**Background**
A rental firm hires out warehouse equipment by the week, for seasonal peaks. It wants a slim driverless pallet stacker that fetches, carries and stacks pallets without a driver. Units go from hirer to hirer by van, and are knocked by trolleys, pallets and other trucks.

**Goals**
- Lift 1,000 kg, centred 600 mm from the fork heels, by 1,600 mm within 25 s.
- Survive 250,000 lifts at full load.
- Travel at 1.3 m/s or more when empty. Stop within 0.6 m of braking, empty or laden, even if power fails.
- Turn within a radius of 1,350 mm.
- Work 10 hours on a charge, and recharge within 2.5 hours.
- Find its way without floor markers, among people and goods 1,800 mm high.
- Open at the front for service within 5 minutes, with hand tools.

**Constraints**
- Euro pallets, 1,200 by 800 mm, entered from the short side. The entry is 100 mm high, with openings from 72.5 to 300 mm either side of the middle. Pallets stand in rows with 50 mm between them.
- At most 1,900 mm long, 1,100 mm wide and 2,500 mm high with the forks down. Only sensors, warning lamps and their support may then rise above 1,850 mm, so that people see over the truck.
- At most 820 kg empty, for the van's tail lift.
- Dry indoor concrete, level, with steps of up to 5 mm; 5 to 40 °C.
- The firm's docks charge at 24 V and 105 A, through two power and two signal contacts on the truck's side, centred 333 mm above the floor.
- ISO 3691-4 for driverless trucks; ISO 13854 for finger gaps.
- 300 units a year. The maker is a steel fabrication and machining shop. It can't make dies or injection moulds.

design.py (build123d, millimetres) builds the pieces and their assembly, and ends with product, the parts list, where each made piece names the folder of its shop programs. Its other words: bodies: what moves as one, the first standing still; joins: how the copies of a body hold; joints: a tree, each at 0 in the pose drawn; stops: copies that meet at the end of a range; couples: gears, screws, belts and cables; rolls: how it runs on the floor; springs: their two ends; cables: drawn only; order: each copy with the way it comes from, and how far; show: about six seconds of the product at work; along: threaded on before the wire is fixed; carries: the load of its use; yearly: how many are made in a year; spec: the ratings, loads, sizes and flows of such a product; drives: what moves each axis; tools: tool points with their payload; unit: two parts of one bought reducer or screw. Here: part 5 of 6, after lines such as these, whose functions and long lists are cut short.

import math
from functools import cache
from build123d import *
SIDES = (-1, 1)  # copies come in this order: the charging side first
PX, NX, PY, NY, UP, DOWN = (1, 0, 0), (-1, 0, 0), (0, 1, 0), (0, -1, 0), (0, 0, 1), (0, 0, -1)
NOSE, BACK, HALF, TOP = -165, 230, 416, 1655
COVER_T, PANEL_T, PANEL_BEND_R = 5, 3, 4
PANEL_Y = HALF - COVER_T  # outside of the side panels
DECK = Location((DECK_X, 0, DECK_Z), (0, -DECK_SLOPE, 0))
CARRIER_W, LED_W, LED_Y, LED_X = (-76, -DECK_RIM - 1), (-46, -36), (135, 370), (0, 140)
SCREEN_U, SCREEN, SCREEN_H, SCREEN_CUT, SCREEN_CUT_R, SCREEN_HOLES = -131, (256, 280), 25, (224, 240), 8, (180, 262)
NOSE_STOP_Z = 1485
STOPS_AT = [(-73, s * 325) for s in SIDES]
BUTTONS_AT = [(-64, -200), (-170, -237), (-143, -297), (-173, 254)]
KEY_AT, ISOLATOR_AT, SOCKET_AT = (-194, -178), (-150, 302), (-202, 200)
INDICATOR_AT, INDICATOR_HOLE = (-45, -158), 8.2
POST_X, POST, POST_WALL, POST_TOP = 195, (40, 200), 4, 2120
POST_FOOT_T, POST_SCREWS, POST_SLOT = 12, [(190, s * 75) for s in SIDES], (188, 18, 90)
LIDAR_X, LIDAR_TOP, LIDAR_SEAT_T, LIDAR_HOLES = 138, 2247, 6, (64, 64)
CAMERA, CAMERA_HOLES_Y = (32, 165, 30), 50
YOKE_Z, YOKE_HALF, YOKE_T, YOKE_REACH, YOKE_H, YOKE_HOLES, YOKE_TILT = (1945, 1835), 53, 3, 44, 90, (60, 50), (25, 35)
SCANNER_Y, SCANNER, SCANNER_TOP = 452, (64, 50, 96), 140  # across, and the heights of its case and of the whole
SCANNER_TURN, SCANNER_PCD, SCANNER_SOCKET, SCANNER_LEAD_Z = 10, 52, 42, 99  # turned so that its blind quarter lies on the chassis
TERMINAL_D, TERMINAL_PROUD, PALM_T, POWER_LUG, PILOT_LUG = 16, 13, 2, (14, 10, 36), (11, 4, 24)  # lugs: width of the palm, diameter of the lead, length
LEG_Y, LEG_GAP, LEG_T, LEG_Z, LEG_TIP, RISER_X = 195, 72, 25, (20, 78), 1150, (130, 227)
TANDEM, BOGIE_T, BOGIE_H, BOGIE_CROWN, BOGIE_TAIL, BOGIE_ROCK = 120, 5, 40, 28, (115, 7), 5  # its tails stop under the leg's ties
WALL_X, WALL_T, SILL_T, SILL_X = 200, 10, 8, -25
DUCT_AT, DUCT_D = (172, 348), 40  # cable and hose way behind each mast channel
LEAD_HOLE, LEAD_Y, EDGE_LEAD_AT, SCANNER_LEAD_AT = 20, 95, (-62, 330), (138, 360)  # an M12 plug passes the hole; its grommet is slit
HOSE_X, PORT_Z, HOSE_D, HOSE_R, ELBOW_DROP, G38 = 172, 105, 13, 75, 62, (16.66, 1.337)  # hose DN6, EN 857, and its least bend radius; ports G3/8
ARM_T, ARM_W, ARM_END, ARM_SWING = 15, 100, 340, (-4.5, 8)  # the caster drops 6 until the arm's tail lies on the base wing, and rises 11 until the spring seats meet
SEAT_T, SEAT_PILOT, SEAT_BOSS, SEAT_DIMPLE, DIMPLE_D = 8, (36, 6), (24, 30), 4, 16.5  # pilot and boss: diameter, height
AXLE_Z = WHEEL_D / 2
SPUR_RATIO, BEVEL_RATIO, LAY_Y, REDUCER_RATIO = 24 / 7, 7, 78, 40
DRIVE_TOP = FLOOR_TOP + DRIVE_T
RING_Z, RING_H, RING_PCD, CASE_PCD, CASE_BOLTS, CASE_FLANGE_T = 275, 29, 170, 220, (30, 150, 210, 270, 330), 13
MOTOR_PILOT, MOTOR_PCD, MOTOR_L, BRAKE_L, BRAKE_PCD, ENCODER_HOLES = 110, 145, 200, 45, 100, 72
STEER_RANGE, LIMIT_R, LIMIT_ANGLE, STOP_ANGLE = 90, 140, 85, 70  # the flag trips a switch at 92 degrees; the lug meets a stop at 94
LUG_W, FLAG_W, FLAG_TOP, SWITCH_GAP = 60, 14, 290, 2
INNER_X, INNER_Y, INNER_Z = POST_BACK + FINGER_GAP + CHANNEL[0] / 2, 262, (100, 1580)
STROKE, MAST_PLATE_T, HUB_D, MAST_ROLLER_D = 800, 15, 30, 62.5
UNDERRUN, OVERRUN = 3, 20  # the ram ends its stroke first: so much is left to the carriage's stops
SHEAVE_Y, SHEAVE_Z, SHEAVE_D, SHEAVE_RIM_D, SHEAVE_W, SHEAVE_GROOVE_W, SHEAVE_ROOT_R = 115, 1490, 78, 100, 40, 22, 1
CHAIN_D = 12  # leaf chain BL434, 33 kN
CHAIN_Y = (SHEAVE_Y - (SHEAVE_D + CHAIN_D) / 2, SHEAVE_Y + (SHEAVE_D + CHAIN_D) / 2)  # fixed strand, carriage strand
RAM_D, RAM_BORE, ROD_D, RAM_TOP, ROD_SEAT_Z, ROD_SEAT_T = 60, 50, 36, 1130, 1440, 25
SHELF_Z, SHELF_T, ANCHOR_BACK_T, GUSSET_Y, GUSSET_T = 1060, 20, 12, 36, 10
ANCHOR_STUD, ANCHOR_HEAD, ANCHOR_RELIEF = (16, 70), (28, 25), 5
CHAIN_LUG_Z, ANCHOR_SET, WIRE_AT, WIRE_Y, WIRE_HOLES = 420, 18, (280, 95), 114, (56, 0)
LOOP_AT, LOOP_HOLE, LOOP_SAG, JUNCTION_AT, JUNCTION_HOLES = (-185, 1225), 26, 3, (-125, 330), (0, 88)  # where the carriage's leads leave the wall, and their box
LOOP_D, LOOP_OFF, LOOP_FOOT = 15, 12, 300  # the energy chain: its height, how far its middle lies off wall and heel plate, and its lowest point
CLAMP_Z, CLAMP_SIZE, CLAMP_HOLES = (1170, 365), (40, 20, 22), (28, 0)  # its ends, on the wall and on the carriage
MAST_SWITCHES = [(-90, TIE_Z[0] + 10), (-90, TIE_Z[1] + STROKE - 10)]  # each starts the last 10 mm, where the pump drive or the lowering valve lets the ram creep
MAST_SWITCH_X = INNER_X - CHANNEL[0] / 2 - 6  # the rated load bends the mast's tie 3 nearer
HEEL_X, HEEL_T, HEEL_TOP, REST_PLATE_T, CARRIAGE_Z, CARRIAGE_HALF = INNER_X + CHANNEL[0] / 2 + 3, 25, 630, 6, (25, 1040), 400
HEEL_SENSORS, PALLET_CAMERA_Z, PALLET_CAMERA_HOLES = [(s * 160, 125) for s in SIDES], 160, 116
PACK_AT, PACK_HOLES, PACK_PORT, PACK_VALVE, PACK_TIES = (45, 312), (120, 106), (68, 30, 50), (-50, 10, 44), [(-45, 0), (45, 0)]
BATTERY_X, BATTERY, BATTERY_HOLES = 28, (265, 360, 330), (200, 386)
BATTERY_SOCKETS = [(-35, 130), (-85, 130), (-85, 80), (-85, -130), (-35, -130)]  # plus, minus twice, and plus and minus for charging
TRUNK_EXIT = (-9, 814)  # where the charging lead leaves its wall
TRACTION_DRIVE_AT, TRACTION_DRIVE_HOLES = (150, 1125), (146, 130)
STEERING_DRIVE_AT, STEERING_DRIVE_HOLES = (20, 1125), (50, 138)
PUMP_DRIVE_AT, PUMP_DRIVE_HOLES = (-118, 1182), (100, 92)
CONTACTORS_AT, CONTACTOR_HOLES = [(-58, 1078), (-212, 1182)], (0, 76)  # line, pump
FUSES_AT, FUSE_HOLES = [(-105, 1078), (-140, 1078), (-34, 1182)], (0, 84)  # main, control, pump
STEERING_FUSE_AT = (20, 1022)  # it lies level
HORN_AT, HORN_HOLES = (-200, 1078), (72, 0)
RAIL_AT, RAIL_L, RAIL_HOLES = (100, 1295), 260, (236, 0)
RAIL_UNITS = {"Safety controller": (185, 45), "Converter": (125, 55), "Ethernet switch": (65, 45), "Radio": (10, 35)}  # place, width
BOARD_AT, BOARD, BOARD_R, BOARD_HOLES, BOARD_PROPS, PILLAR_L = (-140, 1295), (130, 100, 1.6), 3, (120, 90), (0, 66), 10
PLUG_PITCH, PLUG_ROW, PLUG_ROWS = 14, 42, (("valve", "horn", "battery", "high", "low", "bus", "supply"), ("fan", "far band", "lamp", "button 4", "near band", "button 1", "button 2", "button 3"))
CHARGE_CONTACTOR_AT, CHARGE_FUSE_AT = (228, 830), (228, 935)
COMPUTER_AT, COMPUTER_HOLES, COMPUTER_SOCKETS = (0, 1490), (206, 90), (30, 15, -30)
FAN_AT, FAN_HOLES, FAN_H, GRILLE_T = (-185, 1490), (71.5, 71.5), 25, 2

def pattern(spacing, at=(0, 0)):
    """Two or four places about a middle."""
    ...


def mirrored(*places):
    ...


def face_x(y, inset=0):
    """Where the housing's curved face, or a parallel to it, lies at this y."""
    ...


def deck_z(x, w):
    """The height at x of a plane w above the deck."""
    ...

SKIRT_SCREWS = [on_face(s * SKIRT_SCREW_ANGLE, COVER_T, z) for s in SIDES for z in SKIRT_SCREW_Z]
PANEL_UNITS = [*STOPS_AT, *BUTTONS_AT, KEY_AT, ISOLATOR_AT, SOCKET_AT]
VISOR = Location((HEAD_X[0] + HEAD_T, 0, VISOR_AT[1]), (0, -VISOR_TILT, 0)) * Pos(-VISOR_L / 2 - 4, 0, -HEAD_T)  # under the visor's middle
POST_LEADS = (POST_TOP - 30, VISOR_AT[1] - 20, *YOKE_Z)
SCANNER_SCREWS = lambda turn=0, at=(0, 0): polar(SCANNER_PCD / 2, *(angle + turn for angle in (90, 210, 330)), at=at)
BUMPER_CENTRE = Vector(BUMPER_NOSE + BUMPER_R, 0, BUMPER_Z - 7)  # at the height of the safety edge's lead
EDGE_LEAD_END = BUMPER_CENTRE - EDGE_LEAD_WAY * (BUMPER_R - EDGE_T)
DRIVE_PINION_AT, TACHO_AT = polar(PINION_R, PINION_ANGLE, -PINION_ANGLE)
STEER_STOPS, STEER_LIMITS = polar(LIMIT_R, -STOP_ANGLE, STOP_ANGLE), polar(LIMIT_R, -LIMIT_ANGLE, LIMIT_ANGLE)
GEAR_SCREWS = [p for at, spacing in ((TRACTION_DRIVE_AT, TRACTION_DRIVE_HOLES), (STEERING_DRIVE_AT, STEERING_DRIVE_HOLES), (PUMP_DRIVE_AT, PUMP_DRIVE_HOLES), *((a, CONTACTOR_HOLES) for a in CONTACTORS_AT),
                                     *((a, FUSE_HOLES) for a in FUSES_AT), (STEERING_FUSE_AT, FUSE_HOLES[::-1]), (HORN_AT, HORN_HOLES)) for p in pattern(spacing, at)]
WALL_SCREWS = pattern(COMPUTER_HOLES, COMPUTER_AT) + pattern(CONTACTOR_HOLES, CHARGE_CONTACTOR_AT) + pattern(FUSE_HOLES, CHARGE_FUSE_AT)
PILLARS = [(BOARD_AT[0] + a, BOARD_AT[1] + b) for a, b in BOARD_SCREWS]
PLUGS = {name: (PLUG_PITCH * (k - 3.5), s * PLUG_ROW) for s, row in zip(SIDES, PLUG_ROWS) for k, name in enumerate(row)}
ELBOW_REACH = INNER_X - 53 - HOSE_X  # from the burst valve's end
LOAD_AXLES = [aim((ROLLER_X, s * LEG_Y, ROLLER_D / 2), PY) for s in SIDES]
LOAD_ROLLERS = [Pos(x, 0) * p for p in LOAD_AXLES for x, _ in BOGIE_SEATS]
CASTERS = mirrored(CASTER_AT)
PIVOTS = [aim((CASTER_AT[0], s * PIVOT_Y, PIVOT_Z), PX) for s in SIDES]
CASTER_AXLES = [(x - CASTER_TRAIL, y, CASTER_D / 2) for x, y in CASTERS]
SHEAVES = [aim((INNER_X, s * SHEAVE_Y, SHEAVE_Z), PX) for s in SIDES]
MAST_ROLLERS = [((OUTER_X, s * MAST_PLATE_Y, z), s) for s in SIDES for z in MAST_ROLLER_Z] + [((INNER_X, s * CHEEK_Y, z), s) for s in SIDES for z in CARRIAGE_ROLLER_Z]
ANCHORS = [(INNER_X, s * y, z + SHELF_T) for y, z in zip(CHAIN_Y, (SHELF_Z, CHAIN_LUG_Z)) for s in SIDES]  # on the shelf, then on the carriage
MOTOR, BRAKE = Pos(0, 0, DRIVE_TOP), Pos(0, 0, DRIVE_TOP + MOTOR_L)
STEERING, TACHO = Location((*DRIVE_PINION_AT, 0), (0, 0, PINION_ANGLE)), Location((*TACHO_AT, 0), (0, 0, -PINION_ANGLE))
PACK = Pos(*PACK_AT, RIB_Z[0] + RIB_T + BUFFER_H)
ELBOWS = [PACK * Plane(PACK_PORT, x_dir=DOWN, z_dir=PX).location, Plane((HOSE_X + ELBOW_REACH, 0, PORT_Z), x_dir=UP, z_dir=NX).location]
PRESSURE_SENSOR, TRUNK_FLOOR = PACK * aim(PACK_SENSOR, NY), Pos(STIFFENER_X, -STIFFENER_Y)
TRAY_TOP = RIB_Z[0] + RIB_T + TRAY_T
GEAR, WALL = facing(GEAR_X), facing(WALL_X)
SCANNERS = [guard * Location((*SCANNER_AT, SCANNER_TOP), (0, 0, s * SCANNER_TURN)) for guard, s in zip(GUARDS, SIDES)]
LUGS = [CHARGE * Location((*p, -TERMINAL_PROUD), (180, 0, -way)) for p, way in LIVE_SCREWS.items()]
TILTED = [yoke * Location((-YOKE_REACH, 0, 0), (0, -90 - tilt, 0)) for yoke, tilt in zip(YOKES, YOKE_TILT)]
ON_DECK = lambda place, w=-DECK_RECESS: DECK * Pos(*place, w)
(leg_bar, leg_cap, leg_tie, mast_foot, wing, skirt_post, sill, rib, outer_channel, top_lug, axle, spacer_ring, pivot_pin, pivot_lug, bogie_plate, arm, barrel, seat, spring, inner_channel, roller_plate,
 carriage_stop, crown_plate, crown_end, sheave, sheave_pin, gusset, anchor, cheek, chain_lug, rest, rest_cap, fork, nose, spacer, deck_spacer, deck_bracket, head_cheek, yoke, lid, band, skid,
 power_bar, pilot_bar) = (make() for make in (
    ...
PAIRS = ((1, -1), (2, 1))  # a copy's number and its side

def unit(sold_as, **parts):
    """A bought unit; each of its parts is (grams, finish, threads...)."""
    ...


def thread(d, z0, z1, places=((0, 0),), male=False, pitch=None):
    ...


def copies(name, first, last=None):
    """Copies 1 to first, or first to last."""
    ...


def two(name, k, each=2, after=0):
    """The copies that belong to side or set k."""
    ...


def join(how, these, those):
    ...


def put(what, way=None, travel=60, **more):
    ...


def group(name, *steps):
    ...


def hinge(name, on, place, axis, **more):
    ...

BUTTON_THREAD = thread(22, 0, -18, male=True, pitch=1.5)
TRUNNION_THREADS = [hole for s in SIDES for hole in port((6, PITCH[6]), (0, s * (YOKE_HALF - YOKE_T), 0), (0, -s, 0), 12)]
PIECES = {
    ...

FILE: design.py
    **unit("navigation lidar 360 degrees, 24 V 10 W", Lidar=(700, "#141516 plastic", thread(4, 0, 10, pattern(LIDAR_HOLES)))),
    **unit("hemispherical obstacle lidar, 24 V 4 W", Obstacle_lidar=(250, "#141516 plastic", TRUNNION_THREADS)),
    **unit("blue spot lamp, 24 V 6 W", Spot_lamp=(260, "#1b1c1e paint", TRUNNION_THREADS)),
    **unit("safety laser scanner 270 degrees, with switched fields, 24 V 6 W", Scanner=(700, "#141516 plastic", thread(4, 0, -10, SCANNER_SCREWS()))),
    **unit("pressure-sensitive safety edge 15 x 25, self-adhesive", Safety_edge=(450, "black rubber")),
    **unit("touch screen 12 inch, 24 V 12 W", Screen=(1900, "#1b1c1e plastic", thread(4, 0, 12, pattern(SCREEN_HOLES))), Screen_glass=(280, "#333538 plastic")),
    **unit("emergency stop button 22 mm, two break contacts", Stop_button=(45, "#e0a92b plastic", BUTTON_THREAD), Stop_knob=(15, "#e2291f plastic")),
    **unit("lit push button 22 mm, 24 V", Push_button=(30, "white plastic", BUTTON_THREAD)),
    **unit("panel indicator lamp 8 mm, 24 V", Indicator=(5, "white plastic", thread(8, 0, -12, male=True, pitch=1))),
    **unit("key switch 22 mm", Key_switch=(60, "black plastic", BUTTON_THREAD)),
    **unit("rotary switch 22 mm for the battery's main relay", Battery_switch=(45, "black plastic", BUTTON_THREAD)),
    **unit("panel socket 22 mm for the hand pendant", Pendant_socket=(30, "#2b2c2f plastic", BUTTON_THREAD)),
    **unit("panel nut M22 x 1.5", Button_nut=(4, "black plastic", thread(22, 0, 5, pitch=1.5))),
    **unit("flexible LED strip 24 V 3 W, near front", Near_LED_strip=(8, "white plastic")),
    **unit("flexible LED strip 24 V 3 W, far front", Far_LED_strip=(8, "white plastic")),
    **unit("flexible LED strip 24 V 2 W", Side_LED_strip=(5, "white plastic")),
}

SIDE_NAMES = {1: "near", 2: "far"}
ROLLER_NAMES = [f"{owner} roller {k}" for owner in ("mast", "carriage") for k in range(1, 5)]
LOAD_ROLLER_NAMES = {n: f"{SIDE_NAMES[(n + 1) // 2]} load roller {2 - n % 2}" for n in range(1, 5)}
BODIES = {
    "frame": [],
    "steering": ["Ring gear-1", "Gear case-1", "Wheel seal-1", *copies("Case screw", 5), *copies("Lay bearing", 2), *copies("Wheel bearing", 2)],
    "traction": ["Wheel shaft-1", "Drive rim-1", "Drive tyre-1", *copies("Wheel screw", 5)],
    "lay shaft": ["Lay shaft-1"],
    "traction rotor": ["Traction rotor-1", "Input pinion-1", "Brake disc-1"],
    "steering pinion": ["Steering output-1", "Steering pinion-1", "End washer-1", "Pinion screw-1"],
    "steering rotor": ["Steering rotor-1"],
    "encoder pinion": ["Encoder shaft-1", "Encoder pinion-1", "Encoder washer-1", "Shaft screw-1"],
    "mast": ["Mast tie-1", "Crown cap-1", "Rod seat-1", "Ram rod-1", "Ram screw-2", *copies("Sheave ring", 4), *copies("Sheave circlip", 2), *copies("Sheave pin screw", 2),
             *(c for name in ("Inner channel", "Roller plate", "Carriage stop", "Crown plate", "Crown end", "Sheave pin", "Centre ring") for c in copies(name, 2)),
             *(c for name in ("Roller hub", "Roller cap", "Crown screw", "Sheave bearing inner") for c in copies(name, 4))],
    "carriage": ["Heel plate-1", "Backrest plate-1", "Pallet camera-1", "Junction box-1", "Cable clamp-2", *copies("Roller hub", 5, 8), *copies("Roller cap", 5, 8), *copies("Sensor nut", 6),
                 *(c for name in ("Heel rib", "Carriage cheek", "Chain lug", "Backrest post", "Backrest cap", "Fork", "Fork tip", "Fork nose", "Fork conduit") for c in copies(name, 2)),
                 *(c for name in ("Fork doubler", "Fork sensor", "Sensor screw") for c in copies(name, 4)),
                 *(c for name in ("Chain anchor", "Anchor pin", "Anchor clip", "Anchor nut", "Anchor lock nut", "Anchor keeper", "Clamp screw") for c in copies(name, 3, 4))],
    **{name: [f"Roller ring-{k}"] for k, name in enumerate(ROLLER_NAMES, 1)},
    **{name: [f"Load hub-{n}", f"Load tyre-{n}", *two("Roller bearing outer", n)] for n, name in LOAD_ROLLER_NAMES.items()},
    **{f"{side} {name}": parts for k, side in SIDE_NAMES.items() for name, parts in {
        "sheave": [f"Sheave-{k}", *two("Sheave bearing outer", k)],
        "bogie": [f"Bogie barrel-{k}", *two("Bogie plate", k), *two("Pivot bush", k, after=4), *two("Roller axle", k), *two("Roller bearing inner", k, 4), *two("Spacer ring", k, 4)],
        "caster arm": [f"Caster arm-{k}", f"Pivot barrel-{k}", f"Spring seat-{k}", f"Caster plate-{k}", *two("Pivot bush", k), *two("Caster screw", k, 4)],
        "caster swivel": [f"Caster fork-{k}"],
        "caster wheel": [f"Caster wheel-{k}"]}.items()},
}

JOINTS = [
    hinge("steering", "frame", (0, 0, RING_Z), UP, range=[-STEER_RANGE, STEER_RANGE]),
    hinge("traction", "steering", (0, 0, AXLE_Z), PY),
    {"name": "mast", "type": "slide", "on": "frame", "moves": "mast", "at": [INNER_X, 0, RAM_TOP], "axis": list(UP), "range": [0, STROKE]},
    {"name": "carriage", "type": "slide", "on": "mast", "moves": "carriage", "at": [INNER_X, 0, CHAIN_LUG_Z], "axis": list(UP), "range": [-UNDERRUN, STROKE + OVERRUN]},
    hinge("lay shaft", "steering", (0, LAY_Y, 215), UP),
    hinge("traction rotor", "frame", (0, 0, DRIVE_TOP), UP),
    hinge("steering pinion", "frame", (*DRIVE_PINION_AT, DRIVE_TOP), UP),
    hinge("steering rotor", "frame", (*DRIVE_PINION_AT, DRIVE_TOP + 140), UP),
    hinge("encoder pinion", "frame", (*TACHO_AT, DRIVE_TOP), UP),
    *(hinge(name, name.split()[0], (x, y + s * 15, z), PY) for name, ((x, y, z), s) in zip(ROLLER_NAMES, MAST_ROLLERS)),
    *(joint for k, s in PAIRS for side in [SIDE_NAMES[k]] for joint in (
        hinge(f"{side} sheave", "mast", SHEAVES[k - 1].position, PX),
        hinge(f"{side} bogie", "frame", LOAD_AXLES[k - 1].position, PY, range=[-BOGIE_ROCK, BOGIE_ROCK]),
        *(hinge(LOAD_ROLLER_NAMES[n], f"{side} bogie", LOAD_ROLLERS[n - 1].position, PY) for n in (2 * k - 1, 2 * k)),
        hinge(f"{side} caster arm", "frame", PIVOTS[k - 1].position, (s, 0, 0), range=list(ARM_SWING)),
        hinge(f"{side} caster swivel", f"{side} caster arm", (*CASTERS[k - 1], 120), UP),
        hinge(f"{side} caster wheel", f"{side} caster swivel", CASTER_AXLES[k - 1], PY))),
]

JOINS = [  # MAG fillet welds on the plates, TIG on the sheet
    *join("weld", ["Ram foot-1", "Lower wall-1"], ["Leg bar-1", "Leg bar-3"]), *join("weld", "Ram foot-1", "Lower wall-1"), *join("weld", "Drive deck-1", [*copies("Leg bar", 4), "Lower wall-1", "Back wall-1"]), *join("weld", "Back wall-1", [*copies("Rib", 2), "Loop guide-1"]),
    *join("weld", "Backrest plate-1", ["Heel plate-1", *copies("Backrest post", 2), *copies("Backrest cap", 2), *copies("Carriage cheek", 2)]),
    *join("weld", "Anchor back-1", "Anchor shelf-1"), *join("weld", "Post-1", ["Post foot-1", "Lidar seat-1"]), *join("weld", "Head hood-1", ["Head top-1", "Head back-1"]),
    *join("weld", "Charging panel-1", "Deck bracket-1"), *join("weld", "Plain panel-1", "Deck bracket-2"), *join("weld", "Deck frame-1", ["Light carrier-1", *copies("Deck spacer", 8)]),
    *join("weld", "Bumper beam-1", "Bumper strip-1"), *join("press", "Drive deck-1", copies("Drive dowel", 2)), *join("press", "Top strip-1", copies("Post dowel", 2)),
    *(j for k, _ in PAIRS for j in (
        *join("weld", [f"Leg cap-{k}", *two("Leg tie", k)], two("Leg bar", k)), *join("weld", f"Mast foot-{k}", f"Leg bar-{2 * k}"),
        *join("weld", [f"Outer channel-{k}", f"Mast stiffener-{k}"], [f"Base wing-{k}", "Drive deck-1", *copies("Rib", 2)]), *join("weld", f"Outer channel-{k}", [f"Mast foot-{k}", f"Mast stiffener-{k}", f"Top lug-{k}"]),
        *join("weld", f"Base wing-{k}", [*two("Leg bar", k), *two("Pivot lug", k), f"Sill-{k}", f"Skirt post-{k}", f"Skid-{k}"]), *join("weld", "Drive deck-1", [f"Sill-{k}", f"Skirt post-{k}", f"Rib post-{k}"]), *join("weld", "Rib-1", f"Rib post-{k}"),
        *join("weld", f"Caster arm-{k}", [f"Pivot barrel-{k}", f"Spring seat-{k}"]), *join("press", f"Pivot barrel-{k}", two("Pivot bush", k)),
        *join("weld", f"Bogie barrel-{k}", two("Bogie plate", k)), *join("press", f"Bogie barrel-{k}", two("Pivot bush", k, after=4)), *join("press", f"Bogie plate-{2 * k}", two("Roller axle", k)),
        *join("press", f"Sheave-{k}", two("Sheave bearing outer", k)),
        *join("weld", f"Inner channel-{k}", [f"Roller plate-{k}", f"Carriage stop-{k}", "Mast tie-1"]), *join("weld", f"Roller plate-{k}", two("Roller hub", k)),
        *join("weld", f"Crown plate-{k}", [*copies("Crown end", 2), "Crown cap-1", "Rod seat-1"]), *join("weld", f"Anchor gusset-{k}", ["Anchor back-1", "Anchor shelf-1"]),
        # Each fork has two fillets round its top and flanges: one of 8 behind its end, and one in front, 10 up the heel plate and 24 along the fork, with its toes ground
        *join("weld", "Heel plate-1", [f"Heel rib-{k}", f"Carriage cheek-{k}", f"Chain lug-{k}", f"Backrest post-{k}", f"Fork-{k}"]), *join("weld", f"Carriage cheek-{k}", f"Chain lug-{k}"),
        *join("weld", f"Backrest post-{k}", f"Backrest cap-{k}"), *join("weld", f"Carriage cheek-{k}", two("Roller hub", k, after=4)),
        *join("weld", f"Fork-{k}", [f"Fork tip-{k}", f"Fork nose-{k}", f"Fork conduit-{k}", *two("Fork doubler", k)]), *join("weld", f"Fork tip-{k}", f"Fork nose-{k}"),
        *join("weld", f"Guard lid-{k}", f"Guard band-{k}"), *join("weld", f"Head cheek-{k}", "Lidar seat-1"),
        *join("snap", f"Pivot pin-{k}", f"Circlip-{k}"), *join("snap", f"Sheave pin-{k}", f"Sheave circlip-{k}"))),
    *(j for k in range(1, 5) for j in join("snap", f"Anchor pin-{k}", f"Anchor clip-{k}") + join("press", f"Chain anchor-{k}", f"Anchor keeper-{k}")),
    *(j for n in LOAD_ROLLER_NAMES for j in join("press", f"Load hub-{n}", two("Roller bearing outer", n))),
    *join("press", "Charging panel-1", copies("Panel nut", 4)), *join("press", "Visor-1", copies("Head nut", 2)),
    *join("clamp", "Rail-1", [f"{name}-1" for name in RAIL_UNITS]),
    *join("glue", "Light carrier-1", ["Near light band-1", "Far light band-1", "Stop plate-1"]), *join("glue", "Bumper strip-1", "Safety edge-1"),
    *join("glue", "Near light band-1", ["Near LED strip-1", "Side LED strip-1"]), *join("glue", "Far light band-1", ["Far LED strip-1", "Side LED strip-2"]),
]

DECK_UP, DECK_DOWN = (tuple((DECK * Pos(0, 0, w)).position - DECK.position) for w in (1, -1))
VISOR_UP = tuple((VISOR * Pos(0, 0, 1)).position - VISOR.position)


def bearings(kind, k, way):
    """The two bearings of a roller or sheave, pressed in from its two ends."""
    return [put([f"{kind} bearing inner-{n}", f"{kind} bearing outer-{n}"], Vector(way) * s, 30) for n, s in zip((2 * k - 1, 2 * k), SIDES)]


def load_roller(n):
    """A roller with its bearings and rings goes between the bogie's plates, and its axle is pressed through."""
    return [group(f"load roller {n}", put([f"Load hub-{n}", f"Load tyre-{n}"]), *bearings("Roller", n, PY), put(f"Spacer ring-{2 * n - 1}", NY, 10), put(f"Spacer ring-{2 * n}", PY, 10)),
            put(f"@load roller {n}", UP, 80), put(f"Roller axle-{n}", PY, 80)]


def mast_rollers(first, last):
    """The stubs are welded in first; rings and caps follow."""
    return [put(f"Roller {part}-{n}", (0, MAST_ROLLERS[n - 1][1], 0), 30) for part in ("hub", "ring", "cap") for n in range(first, last + 1)]


def chain_ends(first, last, free):
    """Two anchors with their nuts and pins; the keepers are driven in from the free side."""
    return [put(copies(name, first, last), way, travel) for name, way, travel in (("Anchor lock nut", UP, 15), ("Chain anchor", UP, 80), ("Anchor nut", DOWN, 40), ("Anchor keeper", free, 24),
                                                                                  ("Anchor pin", NX, 34), ("Anchor clip", UP, 12))]


ORDER = [
    # The chassis is welded in a jig. Each weldment is coated before anything is fitted to it, which the order leaves out
    put(copies("Leg bar", 4)), put(copies("Leg tie", 4), UP), put(copies("Leg cap", 2), UP), put("Ram foot-1", UP, 260), put("Lower wall-1", UP, 280), put(copies("Mast foot", 2), UP, 260),
    put(copies("Outer channel", 2), UP, 240), put(copies("Base wing", 2), NX, 200), put(copies("Mast stiffener", 2), NX, 25), put(copies("Skid", 2), DOWN, 20),
    put(copies("Pivot lug", 4) + copies("Sill", 2) + copies("Skirt post", 2), UP, 180),
    put("Drive deck-1", NX, 400), put("Back wall-1", UP, 1320), put("Loop guide-1", PX, 30), put(copies("Rib post", 2), UP, 30), put(copies("Rib", 2), NX, 400), put(copies("Top lug", 2), UP, 90),
    put(copies("Wall grommet", 2), NX, 20), put([*copies("Rib grommet", 2), "Edge trim-1"], UP, 20), put(copies("Deck grommet", 2) + copies("Wing grommet", 3), DOWN, 20), put(copies("Drive dowel", 2), UP, 20),
    # Undercarriage
    *(step for k, s in PAIRS for step in (
        group(f"bogie {k}", put(f"Bogie barrel-{k}"), put(f"Bogie plate-{2 * k - 1}", NY, 10), put(f"Bogie plate-{2 * k}", PY, 10), put(f"Pivot bush-{2 * k + 3}", NY, 30), put(f"Pivot bush-{2 * k + 4}", PY, 30),
              *load_roller(2 * k - 1), *load_roller(2 * k)),
        put(f"@bogie {k}", DOWN, 100), put(f"Load axle-{k}", (0, s, 0), 130), put(two("Axle screw", k), DOWN, 15),
        group(f"caster arm {k}", put(f"Caster arm-{k}"), put(f"Pivot barrel-{k}", (0, -s, 0), 30), put(f"Spring seat-{k}", UP, 20), put(f"Pivot bush-{2 * k - 1}", NX, 30), put(f"Pivot bush-{2 * k}", PX, 30)),
        put(f"@caster arm {k}", path=[[0, 0, 45], [-300, 0, 0]]), put(f"Pivot pin-{k}", NX, 160), put(f"Pin screw-{k}", NX, 15), put(f"Circlip-{k}", PX, 10),
        group(f"spring {k}", put(f"Caster spring-{k}"), put(f"Spring seat-{k + 2}", UP, 40)), put(f"@spring {k}", path=[[0, 0, SEAT_BOSS[1] + 1], [-300, 0, 0]]),
        put(f"Adjusting nut-{k}", UP, 20), put(f"Adjusting bolt-{k}", UP, 95), put([f"Caster {part}-{k}" for part in ("plate", "fork", "wheel")], DOWN, 150), put(two("Caster screw", k, 4), DOWN, 30))),
    # Drive unit
    group("drive unit", put(["Slewing race-1", "Ring gear-1"]),
          put(["Gear case-1", "Input pinion-1", "Lay shaft-1", "Wheel shaft-1", "Wheel seal-1", *copies("Lay bearing", 2), *copies("Wheel bearing", 2)], DOWN, 40), put(copies("Case screw", 5), DOWN, 30),
          put("Drive plate-1", UP, 20), put(copies("Ring screw", 6), UP, 40), put(["Drive rim-1", "Drive tyre-1"], NY, 80), put(copies("Wheel screw", 5), NY, 30),
          put(["Traction motor-1", "Traction rotor-1"], UP, 80), put(copies("Motor screw", 4), UP, 30), put(["Brake-1", "Brake disc-1"], UP, 70), put(copies("Brake screw", 3), UP, 60),
          put("Motor encoder-1", UP, 30), put(copies("Encoder screw", 2), UP, 15),
          put([f"Steering {part}-1" for part in ("reducer", "output", "motor", "rotor")], UP, 60), put(copies("Reducer screw", 4), UP, 260),
          put("Steering pinion-1", path=[[0, 0, -3], [0, 0, -30]]), put("End washer-1", DOWN, 10), put("Pinion screw-1", DOWN, 20),
          put(["Angle encoder-1", "Encoder shaft-1"], UP, 60), put(copies("Encoder screw", 3, 6), UP, 15), put("Encoder pinion-1", DOWN, 45), put("Encoder washer-1", DOWN, 10), put("Shaft screw-1", DOWN, 15),
          put(copies("Steering stop", 2), UP, 60), put(copies("Limit switch", 2), UP, 50), put(copies("Switch nut", 2), UP, 25)),
    put("@drive unit", path=[[0, 0, 330], [-400, 0, 0]]), put(copies("Drive bolt", 6), UP, 40),
    # Mast, ram and carriage
    put("Wire encoder-1", PX, 80), put(copies("Encoder screw", 7, 8), UP, 240),
    group("inner mast", put("Mast tie-1"), *(step for k, s in PAIRS for step in (put(f"Inner channel-{k}", (0, s, 0), 30), put(f"Roller plate-{k}", (0, s, 0), 30), put(f"Carriage stop-{k}", DOWN, 20))),
          *mast_rollers(1, 4)),
    put("@inner mast", UP, 1600), put(copies("Mast switch", 2), NX, 60), put(copies("Switch nut", 3, 4), NX, 25),
    group("anchor bracket", put("Anchor back-1"), put("Anchor shelf-1", PX, 20), put(copies("Anchor gusset", 2), PX, 90)), put("@anchor bracket", PX, 120), put(copies("Anchor bolt", 4), PX, 30),
    put(["Ram barrel-1", "Ram rod-1"], UP, 1600), put("Ram screw-1", DOWN, 45), put("Burst valve-1", NX, 100), put("Hose elbow-2", NX, 40),
    group("carriage", put("Heel plate-1"), put(copies("Fork", 2), DOWN, 90), put(copies("Fork tip", 2), PX, 20), put(copies("Fork nose", 2) + copies("Fork conduit", 2), DOWN, 70), put(copies("Fork doubler", 4), DOWN, 40),
          put(copies("Heel rib", 2) + copies("Carriage cheek", 2), NX, 20), put(copies("Chain lug", 2), NX, 90),
          put(copies("Backrest post", 2), NX, 30), put(copies("Backrest cap", 2), UP, 20), put("Backrest plate-1", PX, 30),
          *mast_rollers(5, 8),
          put(copies("Fork sensor", 2), PX, 60), put(copies("Sensor nut", 2), NX, 45), put(copies("Sensor nut", 3, 4), PX, 15), put(copies("Fork sensor", 3, 4), NX, 30), put(copies("Sensor nut", 5, 6), NX, 40),
          put(["Pallet camera-1", "Junction box-1", "Cable clamp-2"], NX, 30), put(copies("Sensor screw", 4), NX, 15), put(copies("Clamp screw", 3, 4), NX, 35),
          *chain_ends(3, 4, NX)),
    *chain_ends(1, 2, PX), put("@carriage", UP, 1650),
    group("crown", put("Crown plate-1"), put(["Rod seat-1", *copies("Crown end", 2)], PX, 30), put("Crown plate-2", PX, 30), put("Crown cap-1", UP, 20),
          *(step for k, _ in PAIRS for step in (
              group(f"sheave {k}", put(f"Sheave-{k}"), bearings("Sheave", k, PX)[0], put(f"Centre ring-{k}", PX, 30), bearings("Sheave", k, PX)[1],
                    put(f"Sheave ring-{2 * k - 1}", NX, 10), put(f"Sheave ring-{2 * k}", PX, 10)),
              put(f"@sheave {k}", DOWN, 140), put(f"Sheave pin-{k}", NX, 75), put(f"Sheave pin screw-{k}", NX, 15), put(f"Sheave circlip-{k}", PX, 10)))),
    put("@crown", UP, 260), put(two("Crown screw", 1), NY, 35), put(two("Crown screw", 2), PY, 35), put("Ram screw-2", UP, 150),
    # Hydraulics and electrics
    group("power pack", put(["Pump block-1", "Oil tank-1", "Pump motor-1", "Lowering valve-1"]), put(copies("Through bolt", 2), UP, 220), put("Pressure sensor-1", NY, 20)),
    *(put([f"Buffer-{k}", f"Buffer stud-{k}", f"Buffer stud-{k + 4}"], UP, 30) for k in range(1, 5)), put("@power pack", path=[[0, 0, 320], [-300, 0, 0]]), put(copies("Pack nut", 4), UP, 320),
    put("Hose elbow-1", PX, 20),  # the hose has been laid from the ram, through the drive deck and the lower rib
    put("Wiring duct-1", NX, 60), put(copies("Duct screw", 2), NX, 15), put("Duct lid-1", NX, 20),
    put("Battery tray-1", path=[[0, 0, 20], [-350, 0, 0]]), put(copies("Tray bolt", 4), UP, 25), put("Battery-1", path=[[0, 0, 10], [-350, 0, 0]]), put(copies("Battery screw", 4), UP, 20),
    put("Cable clamp-1", PX, 30), put(copies("Clamp screw", 2), PX, 35),
    group("gear plate", put("Gear plate-1"), put("Plate grommet-1", NX, 15),
          put(["Traction drive-1", "Steering drive-1", "Pump drive-1", *copies("Contactor", 2), "Main fuse-1", "Control fuse-1", "Pump fuse-1", "Steering fuse-1", "Horn-1", "Rail-1", *copies("Pillar", len(PILLARS))], NX, 20),
          put(copies("Unit screw", len(GEAR_SCREWS)) + copies("Rail screw", 2), NX, 15), *(put(f"{name}-1", NY, 260) for name in reversed(RAIL_UNITS)), put("IO board-1", NX, 20), put(copies("Board screw", len(PILLARS)), NX, 10)),
    put(copies("Spacer", 4), NX, 20), put("@gear plate", NX, 350), put(copies("Washer", 4), NX, 10), put(copies("Gear plate bolt", 4), NX, 40),
    put(["Computer-1", "Fan-1", "Contactor-3", "Charge fuse-1"], NX, 100), put("Fan guard-1", NX, 10), put(copies("Unit screw", len(GEAR_SCREWS) + 1, len(GEAR_SCREWS + WALL_SCREWS)), NX, 15), put(copies("Fan screw", 4), NX, 40),
    # Sensor post
    group("post", put("Post-1"), put("Post foot-1", DOWN, 20), put("Lidar seat-1", UP, 10), *(put(f"Head cheek-{k}", (0, s, 0), 10) for k, s in PAIRS), put(copies("Post grommet", 2), NX, 10),
          group("strip", put("Top strip-1"), put(copies("Post dowel", 2), UP, 15)), put("@strip", DOWN, 15), put(copies("Post screw", 2), DOWN, 25),
          put("Lidar-1", UP, 20), put(copies("Lidar screw", 4), DOWN, 15),
          group("hood", put("Head hood-1"), put("Head back-1", PX, 10), put("Head top-1", UP, 10), group("visor", put("Visor-1"), put(copies("Head nut", 2), PX, 10)), put("@visor", DOWN, 90), put(copies("Visor screw", 2), NX, 10),
                put("Depth camera-1", -Vector(VISOR_UP), 40), put(copies("Camera screw", 2), VISOR_UP, 10)),
          put("@hood", UP, 260), put(two("Hood screw", 1), NY, 10), put(two("Hood screw", 2), PY, 10),
          put(copies("Yoke", 2), NX, 20), put(copies("Yoke screw", 8) + copies("Yoke grommet", 2), NX, 15), put(["Obstacle lidar-1", "Spot lamp-1"], NX, 90), put(["Tilt screw-1", "Tilt screw-3"], NY, 15), put(["Tilt screw-2", "Tilt screw-4"], PY, 15),
          put("Post cover-1", PX, 30), put(two("Post cover screw", 1), NY, 10), put(two("Post cover screw", 2), PX, 10)),
    put("@post", UP, 40), put(copies("Strip screw", 2), UP, 40),
    # Panels, guards and covers
    *(step for (k, s), panel in zip(PAIRS, ("Charging panel-1", "Plain panel-1")) for step in (
        group(f"side {k}", put(panel), put(f"Deck bracket-{k}", (0, -s, 0), 20), *([put(copies("Panel nut", 4), PY, 10)] if s < 0 else [])), put(f"@side {k}", (0, s, 0), 120),
        put(two("Panel washer", k, 3), PX, 10), put(two("Panel screw", k, 3), PX, 15),
        group(f"scanner {k}", put(f"Scanner bracket-{k}"), put(two("Levelling screw", k, 3), UP, 10), put(f"Scanner-{k}", DOWN, 20), put(two("Scanner screw", k, 3), UP, 15)),
        put(f"@scanner {k}", (0, s, 0), 80), put(two("Bracket screw", k), (0, s, 0), 20),
        group(f"guard {k}", put(f"Guard lid-{k}"), put(f"Guard band-{k}", DOWN, 20)), put(f"@guard {k}", (0, s, 0), 90), put(two("Guard screw", k), (0, s, 0), 15))),
    group("charging plate", put("Charging block-1"), put(copies("Power bar", 2) + copies("Pilot bar", 2), NY, 15), put(copies("Terminal sleeve", 4) + copies("Terminal post", 4), PY, 25),
          put(copies("Power lug", 2) + copies("Pilot lug", 2), PY, 15), put(copies("Terminal washer", 8), PY, 15), put(copies("Terminal screw", 4) + copies("Lug screw", 4), PY, 50)),
    put("@charging plate", NY, 30), put(copies("Charge screw", 4), NY, 30),
    group("bumper", put("Bumper beam-1"), put("Bumper strip-1", NX, 20), put("Safety edge-1", NX, 20)), put("@bumper", DOWN, 120), put(copies("Washer", 5, 8), DOWN, 10), put(copies("Bumper bolt", 4), DOWN, 55),
    put("Skirt-1", NX, 200), *(put(f"Skirt screw-{k}", (p * Pos(0, 0, 1)).position - p.position, 20) for k, p in enumerate(SKIRT_SCREWS, 1)),
    group("light ring", put("Light carrier-1"), put("Deck frame-1", DECK_UP, 30), put(copies("Deck spacer", 8), DECK_UP, 20), put("Near light band-1", (-1, -1, 0), 30), put("Far light band-1", (-1, 1, 0), 30), put("Stop plate-1", NX, 20),
          put(["Near LED strip-1", "Far LED strip-1"], PX, 20), put("Side LED strip-1", PY, 10), put("Side LED strip-2", NY, 10),
          put(["Stop button-3", "Stop knob-3"], NX, 60), put(f"Button nut-{len(PANEL_UNITS) + 1}", PX, 45)),
    put("@light ring", path=[[0, 0, 3], [-400, 0, 0]]), put(copies("Frame screw", 4), DECK_UP, 15),
    group("deck", put("Deck-1"), *(put([f"Stop button-{k}", f"Stop knob-{k}"], DECK_UP, 60) for k in (1, 2)),
          put([*copies("Push button", 4), "Key switch-1", "Battery switch-1", "Pendant socket-1", "Indicator-1"], DECK_UP, 60), put([*copies("Button nut", len(PANEL_UNITS)), "Indicator nut-1"], DECK_DOWN, 45),
          put(["Screen-1", "Screen glass-1"], DECK_UP, 50), put(copies("Screen screw", 4), DECK_DOWN, 15)),
    put("@deck", path=[[0, 0, 16], list(Vector(DECK_UP) * 90)]), put(copies("Deck screw", 4), DECK_UP, 30),
    put("Front cover-1", (-DECK_UP[2], 0, DECK_UP[0]), 300), put(two("Cover screw", 1, 3), NY, 25), put(two("Cover screw", 2, 3), PY, 25),
]


def lead(d, finish, *corners, body="frame", radius=None):
    """A cable in straight runs between rounded corners; a corner that lies on another body names it first."""
    owners, points = [c[0] if isinstance(c[0], str) else body for c in corners], [Vector(*c[-3:]) for c in corners]
    ways = [(b - a).normalized() for a, b in zip(points, points[1:])]
    marks = [(owners[0], points[0], ways[0])]
    for owner, point, before, after in zip(owners[1:], points[1:], ways, ways[1:]):
        back = (radius or 3.75 * d) * math.tan(math.radians(before.get_angle(after)) / 2)
        marks += [mark for mark in ((owner, point - before * back, before), (owner, point + after * back, after)) if (mark[1] - marks[-1][1]).length > 0.5]
    marks.append((owners[-1], points[-1], ways[-1]))
    return {"d": d, "finish": finish, "through": [[owner, [round(v, 1) for v in point], [round(v, 3) for v in way]] for owner, point, way in marks]}


def spliced(first, *more):
    """One cable from runs with different radii, each of which starts where the last one ends."""
    return {**first, "through": first["through"] + [mark for run in more for mark in run["through"][1:]]}


def on(place, *point):
    return tuple((place * Pos(*point)).position)


def terminal(at, a, b, high, x=None, wall=GEAR):
    """A terminal of a unit on the gear plate or the back wall; with x, also the corner in front of it."""
    point = on(wall, at[0] + a, at[1] + b, high)
    return [point, (x, *point[1:])] if x is not None else [point]


def plug(name, x):
    return terminal(BOARD_AT, *PLUGS[name], PILLAR_L + BOARD[2], x)


def module(name, a, b, x):
    return terminal((RAIL_UNITS[name][0], RAIL_AT[1]), a, b, 110, x)


def safety(a, x):
    """A terminal on top of the safety controller, and the corner above it."""
    return [(x, a - RAIL_UNITS["Safety controller"][0], RAIL_AT[1] + b) for b in (50, 80)]


def riser(x, y, top, foot):
    """Down the wiring duct, and through the free opening of the lower rib."""
    return [(PACK_AT[0] + x, y - PACK_AT[1], z) for z in (top, foot)]


def duct(side, x, y, top, foot):
    return [(DUCT_AT[0] + x, side * (DUCT_AT[1] + y), z) for z in (top, foot)]


def scanner_lead(k):
    """Down through the base wing and the skid's leg, into a scanner's socket."""
    x, y = mirrored(SCANNER_LEAD_AT)[k]
    return [(x, y, 180), (x, y, SCANNER_LEAD_Z), on(SCANNERS[k], 0, -SCANNER_SOCKET, SCANNER_LEAD_Z - SCANNER_TOP)]


def button(at, drop=30):
    """Up into the contacts of a unit on the deck."""
    return [on(ON_DECK(at), 0, 0, w) for w in (-44 - drop, -44)]


def post_lead(y, z, start):
    """Up the sensor post and out of its face."""
    return [(POST_SLOT[0], y, TOP + 30), (POST_X + 5, y, TOP + 90), (POST_X + 5, y, z - 70), (POST_X + 5, 0, z), *start]


def bight(y):
    """The two corners at the foot of the energy chain, y from its middle."""
    return [("mast", x, LOOP_AT[0] + y, LOOP_FOOT) for x in LOOP_X]


def band(x, y):
    return x, y, deck_z(x, sum(LED_W) / 2)


RED, BLUE, ORANGE, GREY, YELLOW, GREEN = (f"{colour} rubber" for colour in ("red", "blue", "orange", "grey", "yellow", "green"))
STUD_Z = TRAY_TOP + BATTERY[2] + 14
PLUS, MINUS, TRACTION_MINUS, CHARGE_PLUS, CHARGE_MINUS = ((BATTERY_X + x, y) for x, y in BATTERY_SOCKETS)
(LINE_CONTACTOR, PUMP_CONTACTOR), (MAIN_FUSE, CONTROL_FUSE, PUMP_FUSE) = CONTACTORS_AT, FUSES_AT
BOX_FOOT, BOX_TOP, HEEL_LANE, COMPUTER_FOOT, COMPUTER_TOP = JUNCTION_AT[1] - 38, JUNCTION_AT[1] + 38, HEEL_X - 3.5, COMPUTER_AT[1] - 60, COMPUTER_AT[1] + 70
LOOP_X, (LOOP_FROM, LOOP_TO) = (WALL_X + WALL_T + LOOP_OFF, HEEL_X - LOOP_OFF), (z + CLAMP_SIZE[1] / 2 for z in CLAMP_Z)
LOOP_R = (LOOP_X[1] - LOOP_X[0]) / 2
HOSE_FROM, HOSE_TO = (on(p, ELBOW_DROP, 0, ELBOW_REACH) for p in ELBOWS)

# Rails. Battery, 24 V, through the 250 A main fuse (35 mm2) to the line contactor. Behind that lie the traction drive (80 A, 240 A peak), through a 30 A fuse the steering drive (4 mm2),
#   and through a 160 A fuse the pump drive. The pump contactor lies between that drive and its motor (130 A), and switches without current.
# The 20 A control fuse feeds the converter, whose 24 V, 10 A rail feeds computer, switch, radio, safety controller, I/O board, the deck's indicator and the logic of the three drives:
#   they and the encoders stay awake through every stop, and precharge from it before the line contactor closes.
# Traction drive: motor phases (16 mm2), motor encoder. Its brake output (24 V, 1 A) reaches the coil only through two monitored relay contacts of the safety controller, one in each core,
#   with a varistor on the coil's side: either unit alone applies the brake. Steering drive: motor with its encoder, limit switches.
# Pump drive: ramps the lift and lets it creep; it reads the motor's thermal switch, and the pressure sensor, by which an overload is refused and the forks' sag is allowed for.
# Safety controller, two channels: three stop buttons, key switch, pendant socket, safety edge, both scanners, the fork tips' sensors, the motor encoder, and by CANopen Safety the angle
#   and draw-wire encoders. It switches the scanners' fields with speed and steering, and holds the truck to 0.3 m/s forks first, or with the forks more than 300 up.
#   It compares the angle encoder with the steering motor's encoder, whose tracks the steering drive passes on, and stops the truck if they differ by 3 degrees.
#   At a stop it opens the pump contactor and the lowering valve's lead at once, and watches the traction drive ramp down at 2.3 m/s2 (1.7 laden, at its peak torque); at rest, or if the ramp fails,
#   it switches the torque off and opens the brake's lead, whatever the drive does. A stop button, or a contactor that sticks, then drops the line contactor too.
# I/O board, on the CAN bus: lowering valve, horn, fan, spot lamp and light bands; it reads the four buttons, the mast's two switches and the battery.
# Computer: screen, both lidars and the depth camera, each with power and data in one cable. The switch feeds the carriage's box, and that its camera and four sensors.
# Charging, 105 A (25 mm2): the bars reach the battery through the charge contactor and a 125 A fuse. They are dead until the battery's management finds the charger on the pilot bars.
CABLES = [
    # Leaf chains, draw wire and pressure hose
    *(lead(CHAIN_D, "blackened steel", (INNER_X, s * CHAIN_Y[0], ANCHORS[0][2] + ANCHOR_SET + ANCHOR_HEAD[1]), *(("mast", INNER_X, s * y, SHEAVE_Z + (SHEAVE_D + CHAIN_D) / 2) for y in CHAIN_Y),
           ("carriage", INNER_X, s * CHAIN_Y[1], ANCHORS[2][2] + ANCHOR_SET + ANCHOR_HEAD[1]), radius=(SHEAVE_D + CHAIN_D) / 2) for s in SIDES),
    lead(1, "steel", (WIRE_AT[0], WIRE_Y, LEG_Z[1] + 60), ("carriage", WIRE_AT[0], WIRE_Y, CHAIN_LUG_Z + SHELF_T)),
    lead(HOSE_D, "black rubber", HOSE_FROM, (*HOSE_FROM[:2], 540), (110, 375, 350), (100, 250, 350), (HOSE_X, 140, 410), (HOSE_X, 0, 410), HOSE_TO, radius=HOSE_R),
    # Power
    lead(12, RED, (*PLUS, STUD_Z), (*PLUS, MAIN_FUSE[1] + 24), *terminal(MAIN_FUSE, 0, 24, 40, 70)[::-1]),
    lead(4, "copper", *terminal(MAIN_FUSE, 2, -24, 40, 74), *terminal(LINE_CONTACTOR, 0, -16, 84, 74)[::-1]),  # flat braids
    lead(4, "copper", *terminal(LINE_CONTACTOR, 0, 20, 84, 78), *terminal(PUMP_FUSE, 0, 24, 40, 78)[::-1]),
    lead(4, "copper", *terminal(PUMP_FUSE, 0, -24, 40, 102), *terminal(PUMP_DRIVE_AT, 39, -20, 57, 102)[::-1]),
    lead(4, "copper", *terminal(PUMP_DRIVE_AT, -39, -20, 57, 76), *terminal(PUMP_CONTACTOR, 0, 16, 84, 76)[::-1]),
    lead(4, RED, *terminal(MAIN_FUSE, -3, -24, 40, 118), *terminal(CONTROL_FUSE, 0, -24, 40, 118)[::-1]),
    lead(12, RED, *terminal(PUMP_CONTACTOR, 0, -16, 84, PACK_AT[0]), (PACK_AT[0], -PUMP_CONTACTOR[0], 1070), on(PACK, 0, -25, 350), on(PACK, 0, -25, 292)),
    lead(12, BLUE, *terminal(PUMP_DRIVE_AT, -13, -20, 57, 5), (5, 337, 1162), on(PACK, 0, 25, 400), on(PACK, 0, 25, 292)),
    lead(12, BLUE, (*MINUS, STUD_Z), (*MINUS, 1162), *terminal(PUMP_DRIVE_AT, 13, -20, 57, 10)[::-1]),
    lead(12, RED, *terminal(LINE_CONTACTOR, 0, 16, 84, -20), (-20, -200, 1094), *terminal(TRACTION_DRIVE_AT, 50, -55, 64, 60)[::-1]),
    lead(12, BLUE, (*TRACTION_MINUS, STUD_Z), (*TRACTION_MINUS, 1070), *terminal(TRACTION_DRIVE_AT, 25, -55, 64, TRACTION_MINUS[0])[::-1]),
    lead(5, RED, *terminal(LINE_CONTACTOR, 6, 16, 78), (100, 4, 1094), *terminal(STEERING_FUSE_AT, -24, 0, 40, 100)[::-1]),
    lead(5, RED, *terminal(STEERING_FUSE_AT, 24, 0, 40, 104), *terminal(STEERING_DRIVE_AT, 20, -46, 52, 104)[::-1]),
    lead(5, BLUE, *terminal(TRACTION_DRIVE_AT, 25, -48, 60), (118, -175, 1118), (88, -60, 1118), (88, -10, 1118), *terminal(STEERING_DRIVE_AT, -10, -46, 52, 88)[::-1]),
    lead(4, RED, *terminal(CONTROL_FUSE, 0, 24, 40, 88), (88, 143, 1135), (20, 158, 1135), (20, 158, 1215), (20, -115, 1215), *module("Converter", -10, -25, 20)[::-1]),
    lead(4, BLUE, *terminal(PUMP_DRIVE_AT, 13, -13, 53), (125, 105, 1186), (-10, 105, 1186), *module("Converter", 10, -25, -10)[::-1]),
    # Charging
    lead(10, RED, on(LUGS[0], POWER_LUG[2], 0, 5), on(LUGS[0], 76, 0, 5), (148, -372, 450), *riser(50, -18, 560, TRUNK_EXIT[1]), *terminal(CHARGE_CONTACTOR_AT, 6, -16, 80, wall=WALL)),
    lead(4, "copper", *terminal(CHARGE_CONTACTOR_AT, 0, 16, 84, 98, WALL), *terminal(CHARGE_FUSE_AT, 0, -24, 40, 98, WALL)[::-1]),
    lead(10, RED, *terminal(CHARGE_FUSE_AT, 0, 24, 40, CHARGE_PLUS[0], WALL), (CHARGE_PLUS[0], -228, 1050), (*CHARGE_PLUS, 1050), (*CHARGE_PLUS, STUD_Z)),
    lead(10, BLUE, on(LUGS[1], POWER_LUG[2], 0, 5), on(LUGS[1], 200, 0, 5), *riser(-10, -28, 580, STUD_Z - 6), (CHARGE_MINUS[0], -200, STUD_Z - 6), (CHARGE_MINUS[0], CHARGE_MINUS[1] - 11, STUD_Z - 6)),
    *(lead(4, GREY, on(lug, PILOT_LUG[2], 0, 2), on(lug, PILOT_LUG[2] + 16, 0, 2), (on(lug, 0, 0, 0)[0] + 7, -345, 373), *duct(-1, x, -10, 440, z), (112, -338, z), (112, -70, z), (BATTERY_X + x, -70, z), (BATTERY_X + x, -8, z), (BATTERY_X + x, -8, STUD_Z))
      for lug, x, z in zip(LUGS[2:], (-10, -3), (1018, 1024))),
    lead(4, GREY, *terminal(CHARGE_CONTACTOR_AT, -23, 0, 50, wall=WALL), (150, -189, 830), (150, -189, 1005), (BATTERY_X + 12, -40, 1012), (BATTERY_X + 12, -8, 1012), (BATTERY_X + 12, -8, STUD_Z)),
    # Motors, brake and encoders
    *(lead(9, ORANGE, *terminal(TRACTION_DRIVE_AT, 25 * k - 25, -55, 64, PACK_AT[0] + 15 * k), (PACK_AT[0] + 15 * k, -125 - 25 * k, 998), *riser(15 * k, 20, 998, 480), (15 * k, -160, 480), (15 * k, -100, 480)) for k in (-1, 0, 1)),
    lead(5, GREY, *terminal(TRACTION_DRIVE_AT, 10, 51, 64, 37), *module("Safety controller", -19, -12, 37)[::-1]),
    lead(5, YELLOW, *module("Safety controller", 10, -12, 37), *riser(-8, 8, RAIL_AT[1] - 12, 552), (-5, -290, 552), (25, -150, 552), on(BRAKE, 10, -59, 24)),
    lead(5, GREEN, *terminal(TRACTION_DRIVE_AT, 20, 51, 64, 55), *riser(10, 6, 1176, 592), (-5, -325, 592), (0, -150, 592), on(BRAKE, 0, -29, BRAKE_L + 19)),
    lead(8, ORANGE, *terminal(STEERING_DRIVE_AT, 5, -46, 52, 80), (80, -25, 998), *riser(35, 20, 998, 575), on(STEERING, 0, -35, 575), on(STEERING * MOTOR, 0, -35, 192)),
    *(lead(4, GREY, *terminal(STEERING_DRIVE_AT, a, 47, 50, PACK_AT[0] + x), (PACK_AT[0] + x, -230, 1150), *riser(x, -10, 1150, z), *more)
      for a, x, z, more in ((14, 45, 400, [(*STEER_LIMITS[0], 400), (*STEER_LIMITS[0], FLAG_TOP + SWITCH_GAP + 50)]),
                            (4, 38, 612, [(140, -200, 612), (140, 190, 612), (*STEER_LIMITS[1], 560), (*STEER_LIMITS[1], FLAG_TOP + SWITCH_GAP + 50)]))),
    lead(4, GREY, on(TACHO * MOTOR, 27, 0, 24), on(TACHO * MOTOR, 55, 0, 24), (HOSE_X, LEAD_Y, DRIVE_TOP + 24), (HOSE_X, LEAD_Y, PORT_Z + 10), (WIRE_AT[0] - 21, LEAD_Y, PORT_Z + 10)),
    lead(4, GREY, on(PRESSURE_SENSOR, 0, 0, 38), on(PRESSURE_SENSOR, 0, 0, 58), (PACK_AT[0], 196, 1020), (60, 190, 1060), (60, 190, 1204), *terminal(PUMP_DRIVE_AT, -24, 22, 57, 60)[::-1]),
    lead(4, GREY, on(PACK, 25, 0, 276), on(PACK, 25, 0, 558), (70, 134, 1220), (100, 134, 1207), *terminal(PUMP_DRIVE_AT, -16, 25, 57)),
    # Stop circuit
    lead(5, YELLOW, *module("Safety controller", 18, -12, 45), *riser(0, -14, RAIL_AT[1] - 12, 598), (70, -300, 598), (70, -150, 598), on(BRAKE, 13, -26, BRAKE_L + 25)),
    lead(4, YELLOW, *module("Safety controller", 18, 10, 50), *riser(22, -14, RAIL_AT[1] + 10, 608), (76, -200, 608), (106, -40, 608), (*TACHO_AT, 600), (*TACHO_AT, DRIVE_TOP + 44)),
    lead(4, YELLOW, *terminal(LINE_CONTACTOR, 23, 10, 60), (118, 16, 1088), (118, 16, 1208), (118, -200, 1208), (118, -200, RAIL_AT[1] - 50)),
    lead(4, YELLOW, *terminal(PUMP_CONTACTOR, 0, 29, 50), (128, -PUMP_CONTACTOR[0], 1228), (128, -168, 1228), (128, -168, RAIL_AT[1] - 50)),
    lead(4, YELLOW, (140, -175, RAIL_AT[1] - 50), (140, -175, TRACTION_DRIVE_AT[1] + 75)),
    *(lead(4, YELLOW, (x, -168, RAIL_AT[1] - 50), (x, -168, 1222), (x, -STEERING_DRIVE_AT[0], 1222), (x, -STEERING_DRIVE_AT[0], STEERING_DRIVE_AT[1] + 60)) for x in (155, 165)),  # torque off; encoder tracks
    lead(6, YELLOW, *safety(-15, 160), (112, -245, RAIL_AT[1] + 80), (112, -345, RAIL_AT[1] + 80), *duct(-1, 4, 4, RAIL_AT[1] + 80, 250), *scanner_lead(0)),
    lead(6, YELLOW, *safety(15, 160), (160, 200, RAIL_AT[1] + 80), (112, 245, RAIL_AT[1] + 80), (112, 345, RAIL_AT[1] + 80), *duct(1, 4, 10, RAIL_AT[1] + 80, 250), *scanner_lead(1)),
    lead(4, YELLOW, *safety(-15, 148), (100, -235, RAIL_AT[1] + 80), (100, -358, RAIL_AT[1] + 80), *duct(-1, -10, 10, RAIL_AT[1] + 80, 260), (EDGE_LEAD_AT[0], -EDGE_LEAD_AT[1], 260),
         (EDGE_LEAD_AT[0], -EDGE_LEAD_AT[1], BUMPER_CENTRE.Z), tuple(EDGE_LEAD_END)),
    *(lead(5, YELLOW, safety(a, x)[0], (x, safety(a, x)[0][1], z), *button(at)) for a, x, z, at in ((-12, 130, 1450, STOPS_AT[0]), (12, 110, 1425, STOPS_AT[1]), (-12, 115, 1440, KEY_AT), (12, 98, 1380, SOCKET_AT))),
    lead(5, YELLOW, *safety(-12, 100), (-80, 0, NOSE_STOP_Z - 60), (-80, 0, NOSE_STOP_Z), (NOSE + 44, 0, NOSE_STOP_Z)),
    lead(4, GREY, (BATTERY_X - 12, 8, STUD_Z), (BATTERY_X - 12, 8, 1120), (0, 185, 1215), (0, 185, 1440), *button(ISOLATOR_AT)),
    # Control supply and network
    *(lead(4, RED, *module("Converter", a, b, x), *more[::-1]) for a, b, x, more in ((20, 25, 48, module("Safety controller", 0, 25, 48)), (-20, 25, 48, module("Ethernet switch", 0, 25, 48)),
                                                                                 (-20, 12, 40, module("Radio", 0, 12, 40)), (-20, -8, 30, plug("supply", 30)))),
    lead(4, RED, (140, -140, RAIL_AT[1] - 50), (140, -140, TRACTION_DRIVE_AT[1] + 75)),
    lead(4, RED, (140, -110, RAIL_AT[1] - 50), (140, -110, 1226), (140, -STEERING_DRIVE_AT[0], 1226), (140, -STEERING_DRIVE_AT[0], STEERING_DRIVE_AT[1] + 60)),
    lead(4, RED, *module("Converter", 0, -33, 52), (52, -125, 1204), *terminal(PUMP_DRIVE_AT, 24, 22, 57, 52)[::-1]),
    *(lead(2, colour, (120, y - 140, RAIL_AT[1] + 50), (120, y - 140, 1480), *(on(ON_DECK(INDICATOR_AT), 0, y, w) for w in (-60, -22))) for colour, y in ((RED, -1.5), (BLUE, 1.5))),
    lead(5, RED, (130, -125, RAIL_AT[1] + 50), (130, -125, 1460), (172, -125, 1490), (172, -95, 1490)),
    lead(5, GREEN, (130, -65, RAIL_AT[1] + 50), (130, -65, 1385), (162, -65, 1400), (162, -65, COMPUTER_FOOT)),
    lead(4, GREEN, *module("Ethernet switch", -10, -2, 50), *module("Radio", 0, -2, 50)[::-1]),
    lead(4, GREEN, *module("Ethernet switch", 10, -2, 14), *module("Safety controller", 0, -2, 14)[::-1]),
    lead(6, GREEN, (170, 95, 1500), (170, 128, 1500), (125, 128, 1530), on(ON_DECK((SCREEN_U, 0)), 60, 90, -70), on(ON_DECK((SCREEN_U, 0)), 60, 90, -34)),
    lead(4, GREY, (162, 40, COMPUTER_FOOT), (162, 40, 1395), (120, 40, 1360), *plug("bus", 120)[::-1]),
    lead(4, GREY, *terminal(BOARD_AT, PLUGS["bus"][0] + 5, -PLUG_ROW, PILLAR_L + BOARD[2], 100), *terminal(PUMP_DRIVE_AT, 0, 22, 57, 100)[::-1]),
    lead(4, GREY, *terminal(PUMP_DRIVE_AT, 12, 22, 57, 68), *terminal(STEERING_DRIVE_AT, -16, 47, 50, 68)[::-1]),
    lead(4, GREY, *terminal(STEERING_DRIVE_AT, 18, 52, 50, 96), *terminal(TRACTION_DRIVE_AT, -25, 56, 64, 96)[::-1]),
    lead(4, GREY, *plug("battery", BATTERY_X + 12), (BATTERY_X + 12, 8, 1180), (BATTERY_X + 12, 8, STUD_Z)),
    *(lead(5, GREEN, (POST_SLOT[0], -a, COMPUTER_TOP), *post_lead(-a, z, start)) for a, z, start in zip(COMPUTER_SOCKETS, POST_LEADS, (
        [(LIDAR_X, 0, POST_LEADS[0]), (LIDAR_X, 0, POST_TOP + LIDAR_SEAT_T)], [on(VISOR, CAMERA[0] / 2, 0, -14.2)], [on(TILTED[0], -22 * math.tan(math.radians(YOKE_TILT[0])), 0, -22)]))),
    # I/O board
    lead(4, GREY, *plug("valve", -30), *module("Safety controller", -12, -25, -30)[::-1]),
    lead(4, GREY, *module("Safety controller", 12, -25, -80), (-80, 200, RAIL_AT[1] - 25), (-80, 280, 1000), on(PACK, PACK_VALVE[0] - 75, *PACK_VALVE[1:]), on(PACK, PACK_VALVE[0] - 52, *PACK_VALVE[1:])),
    lead(4, GREY, *plug("horn", 110), (110, 175, 1110), (110, -HORN_AT[0], HORN_AT[1]), *terminal(HORN_AT, 0, 0, 28)),
    lead(4, GREY, *plug("high", 145), (145, 147, 1228), (145, -61, 1228), (145, -61, 1060), (145, *MAST_SWITCHES[1]), (MAST_SWITCH_X - 50, *MAST_SWITCHES[1]), radius=12),
    lead(4, GREY, *plug("low", 60), (60, 90, 1190), *riser(15, -25, 1190, 585), (HOSE_X, -200, 585), (HOSE_X, -LEAD_Y, 585), (HOSE_X, -LEAD_Y, 240), (160, MAST_SWITCHES[0][0], 190), (160, *MAST_SWITCHES[0]),
         (MAST_SWITCH_X - 50, *MAST_SWITCHES[0])),
    lead(4, GREY, *plug("fan", 148), (148, 189, 1424), (188, 189, 1424), (188, 189, FAN_AT[1] - 40)),
    lead(4, GREY, *plug("lamp", 140), (140, 140, 1580), (165, 15, 1595), (POST_SLOT[0], 15, 1615), *post_lead(15, YOKE_Z[1], [on(TILTED[1], -22 * math.tan(math.radians(YOKE_TILT[1])), 0, -22)])),
    *(lead(4, GREY, *plug(f"button {k}", x), (x, y, 1440), *button(at)) for k, (x, y, at) in enumerate(zip((85, 70, 55, 60), (-150, -170, -190, 170), BUTTONS_AT), 1)),
    *(lead(4, GREY, *plug(name, x), (x, s * 150, 1430), band(-40, s * 250), band(face_x(250, COVER_T + 2.5), s * 250)) for s, name, x in ((-1, "near band", 40), (1, "far band", 30))),
    *(lead(4, GREY, band(LED_X[1] - 5, s * (PANEL_Y - 2.5)), band(LED_X[1] - 5, s * 355), band(face_x(355, COVER_T + 2.5), s * 355)) for s in SIDES),
    # The carriage's two leads, flexible Ethernet with power and the tip sensors' stop signals, run in an energy chain, whose bight rises with the mast
    lead(LOOP_D, "black plastic", (LOOP_X[0], LOOP_AT[0], LOOP_FROM), *bight(0), ("carriage", LOOP_X[1], LOOP_AT[0], LOOP_TO), radius=LOOP_R),
    *(spliced(lead(d, colour, *start, (start[-1][0], LOOP_AT[0] + y, LOOP_AT[1]), (LOOP_X[0], LOOP_AT[0] + y, LOOP_AT[1]), (LOOP_X[0], LOOP_AT[0] + y, LOOP_FROM)),
              lead(d, colour, (LOOP_X[0], LOOP_AT[0] + y, LOOP_FROM), *bight(y), ("carriage", LOOP_X[1], LOOP_AT[0] + y, LOOP_TO), radius=LOOP_R),
              lead(d, colour, *((LOOP_X[1], LOOP_AT[0] + y, z) for z in (LOOP_TO, LOOP_TO + 30 - y)), *((LOOP_X[1], JUNCTION_AT[0] - y, z) for z in (LOOP_TO + 30 - y, BOX_TOP)), body="carriage"))
      for d, colour, y, start in ((6, GREEN, 3.5, module("Ethernet switch", 0, -25, 32)), (5, YELLOW, -3.5, module("Safety controller", 3.5, -25, 42)))),
    lead(4, GREEN, (HEEL_LANE, -20, PALLET_CAMERA_Z + 13), (HEEL_LANE, -20, 200), (HEEL_LANE - 11, -122, 200), (HEEL_LANE - 11, -122, BOX_FOOT), body="carriage"),
    *(lead(4, GREY, (HEEL_X + HEEL_T - 51, y, z), (INNER_X, y, z), (INNER_X, y, z + 50), *more, body="carriage")
      for (y, z), more in zip(HEEL_SENSORS, ([(306, -135, 230), (306, -135, BOX_FOOT)], [(HEEL_LANE - 5, 160, 230), (HEEL_LANE - 5, -115, 230), (HEEL_LANE - 5, -115, BOX_FOOT)]))),
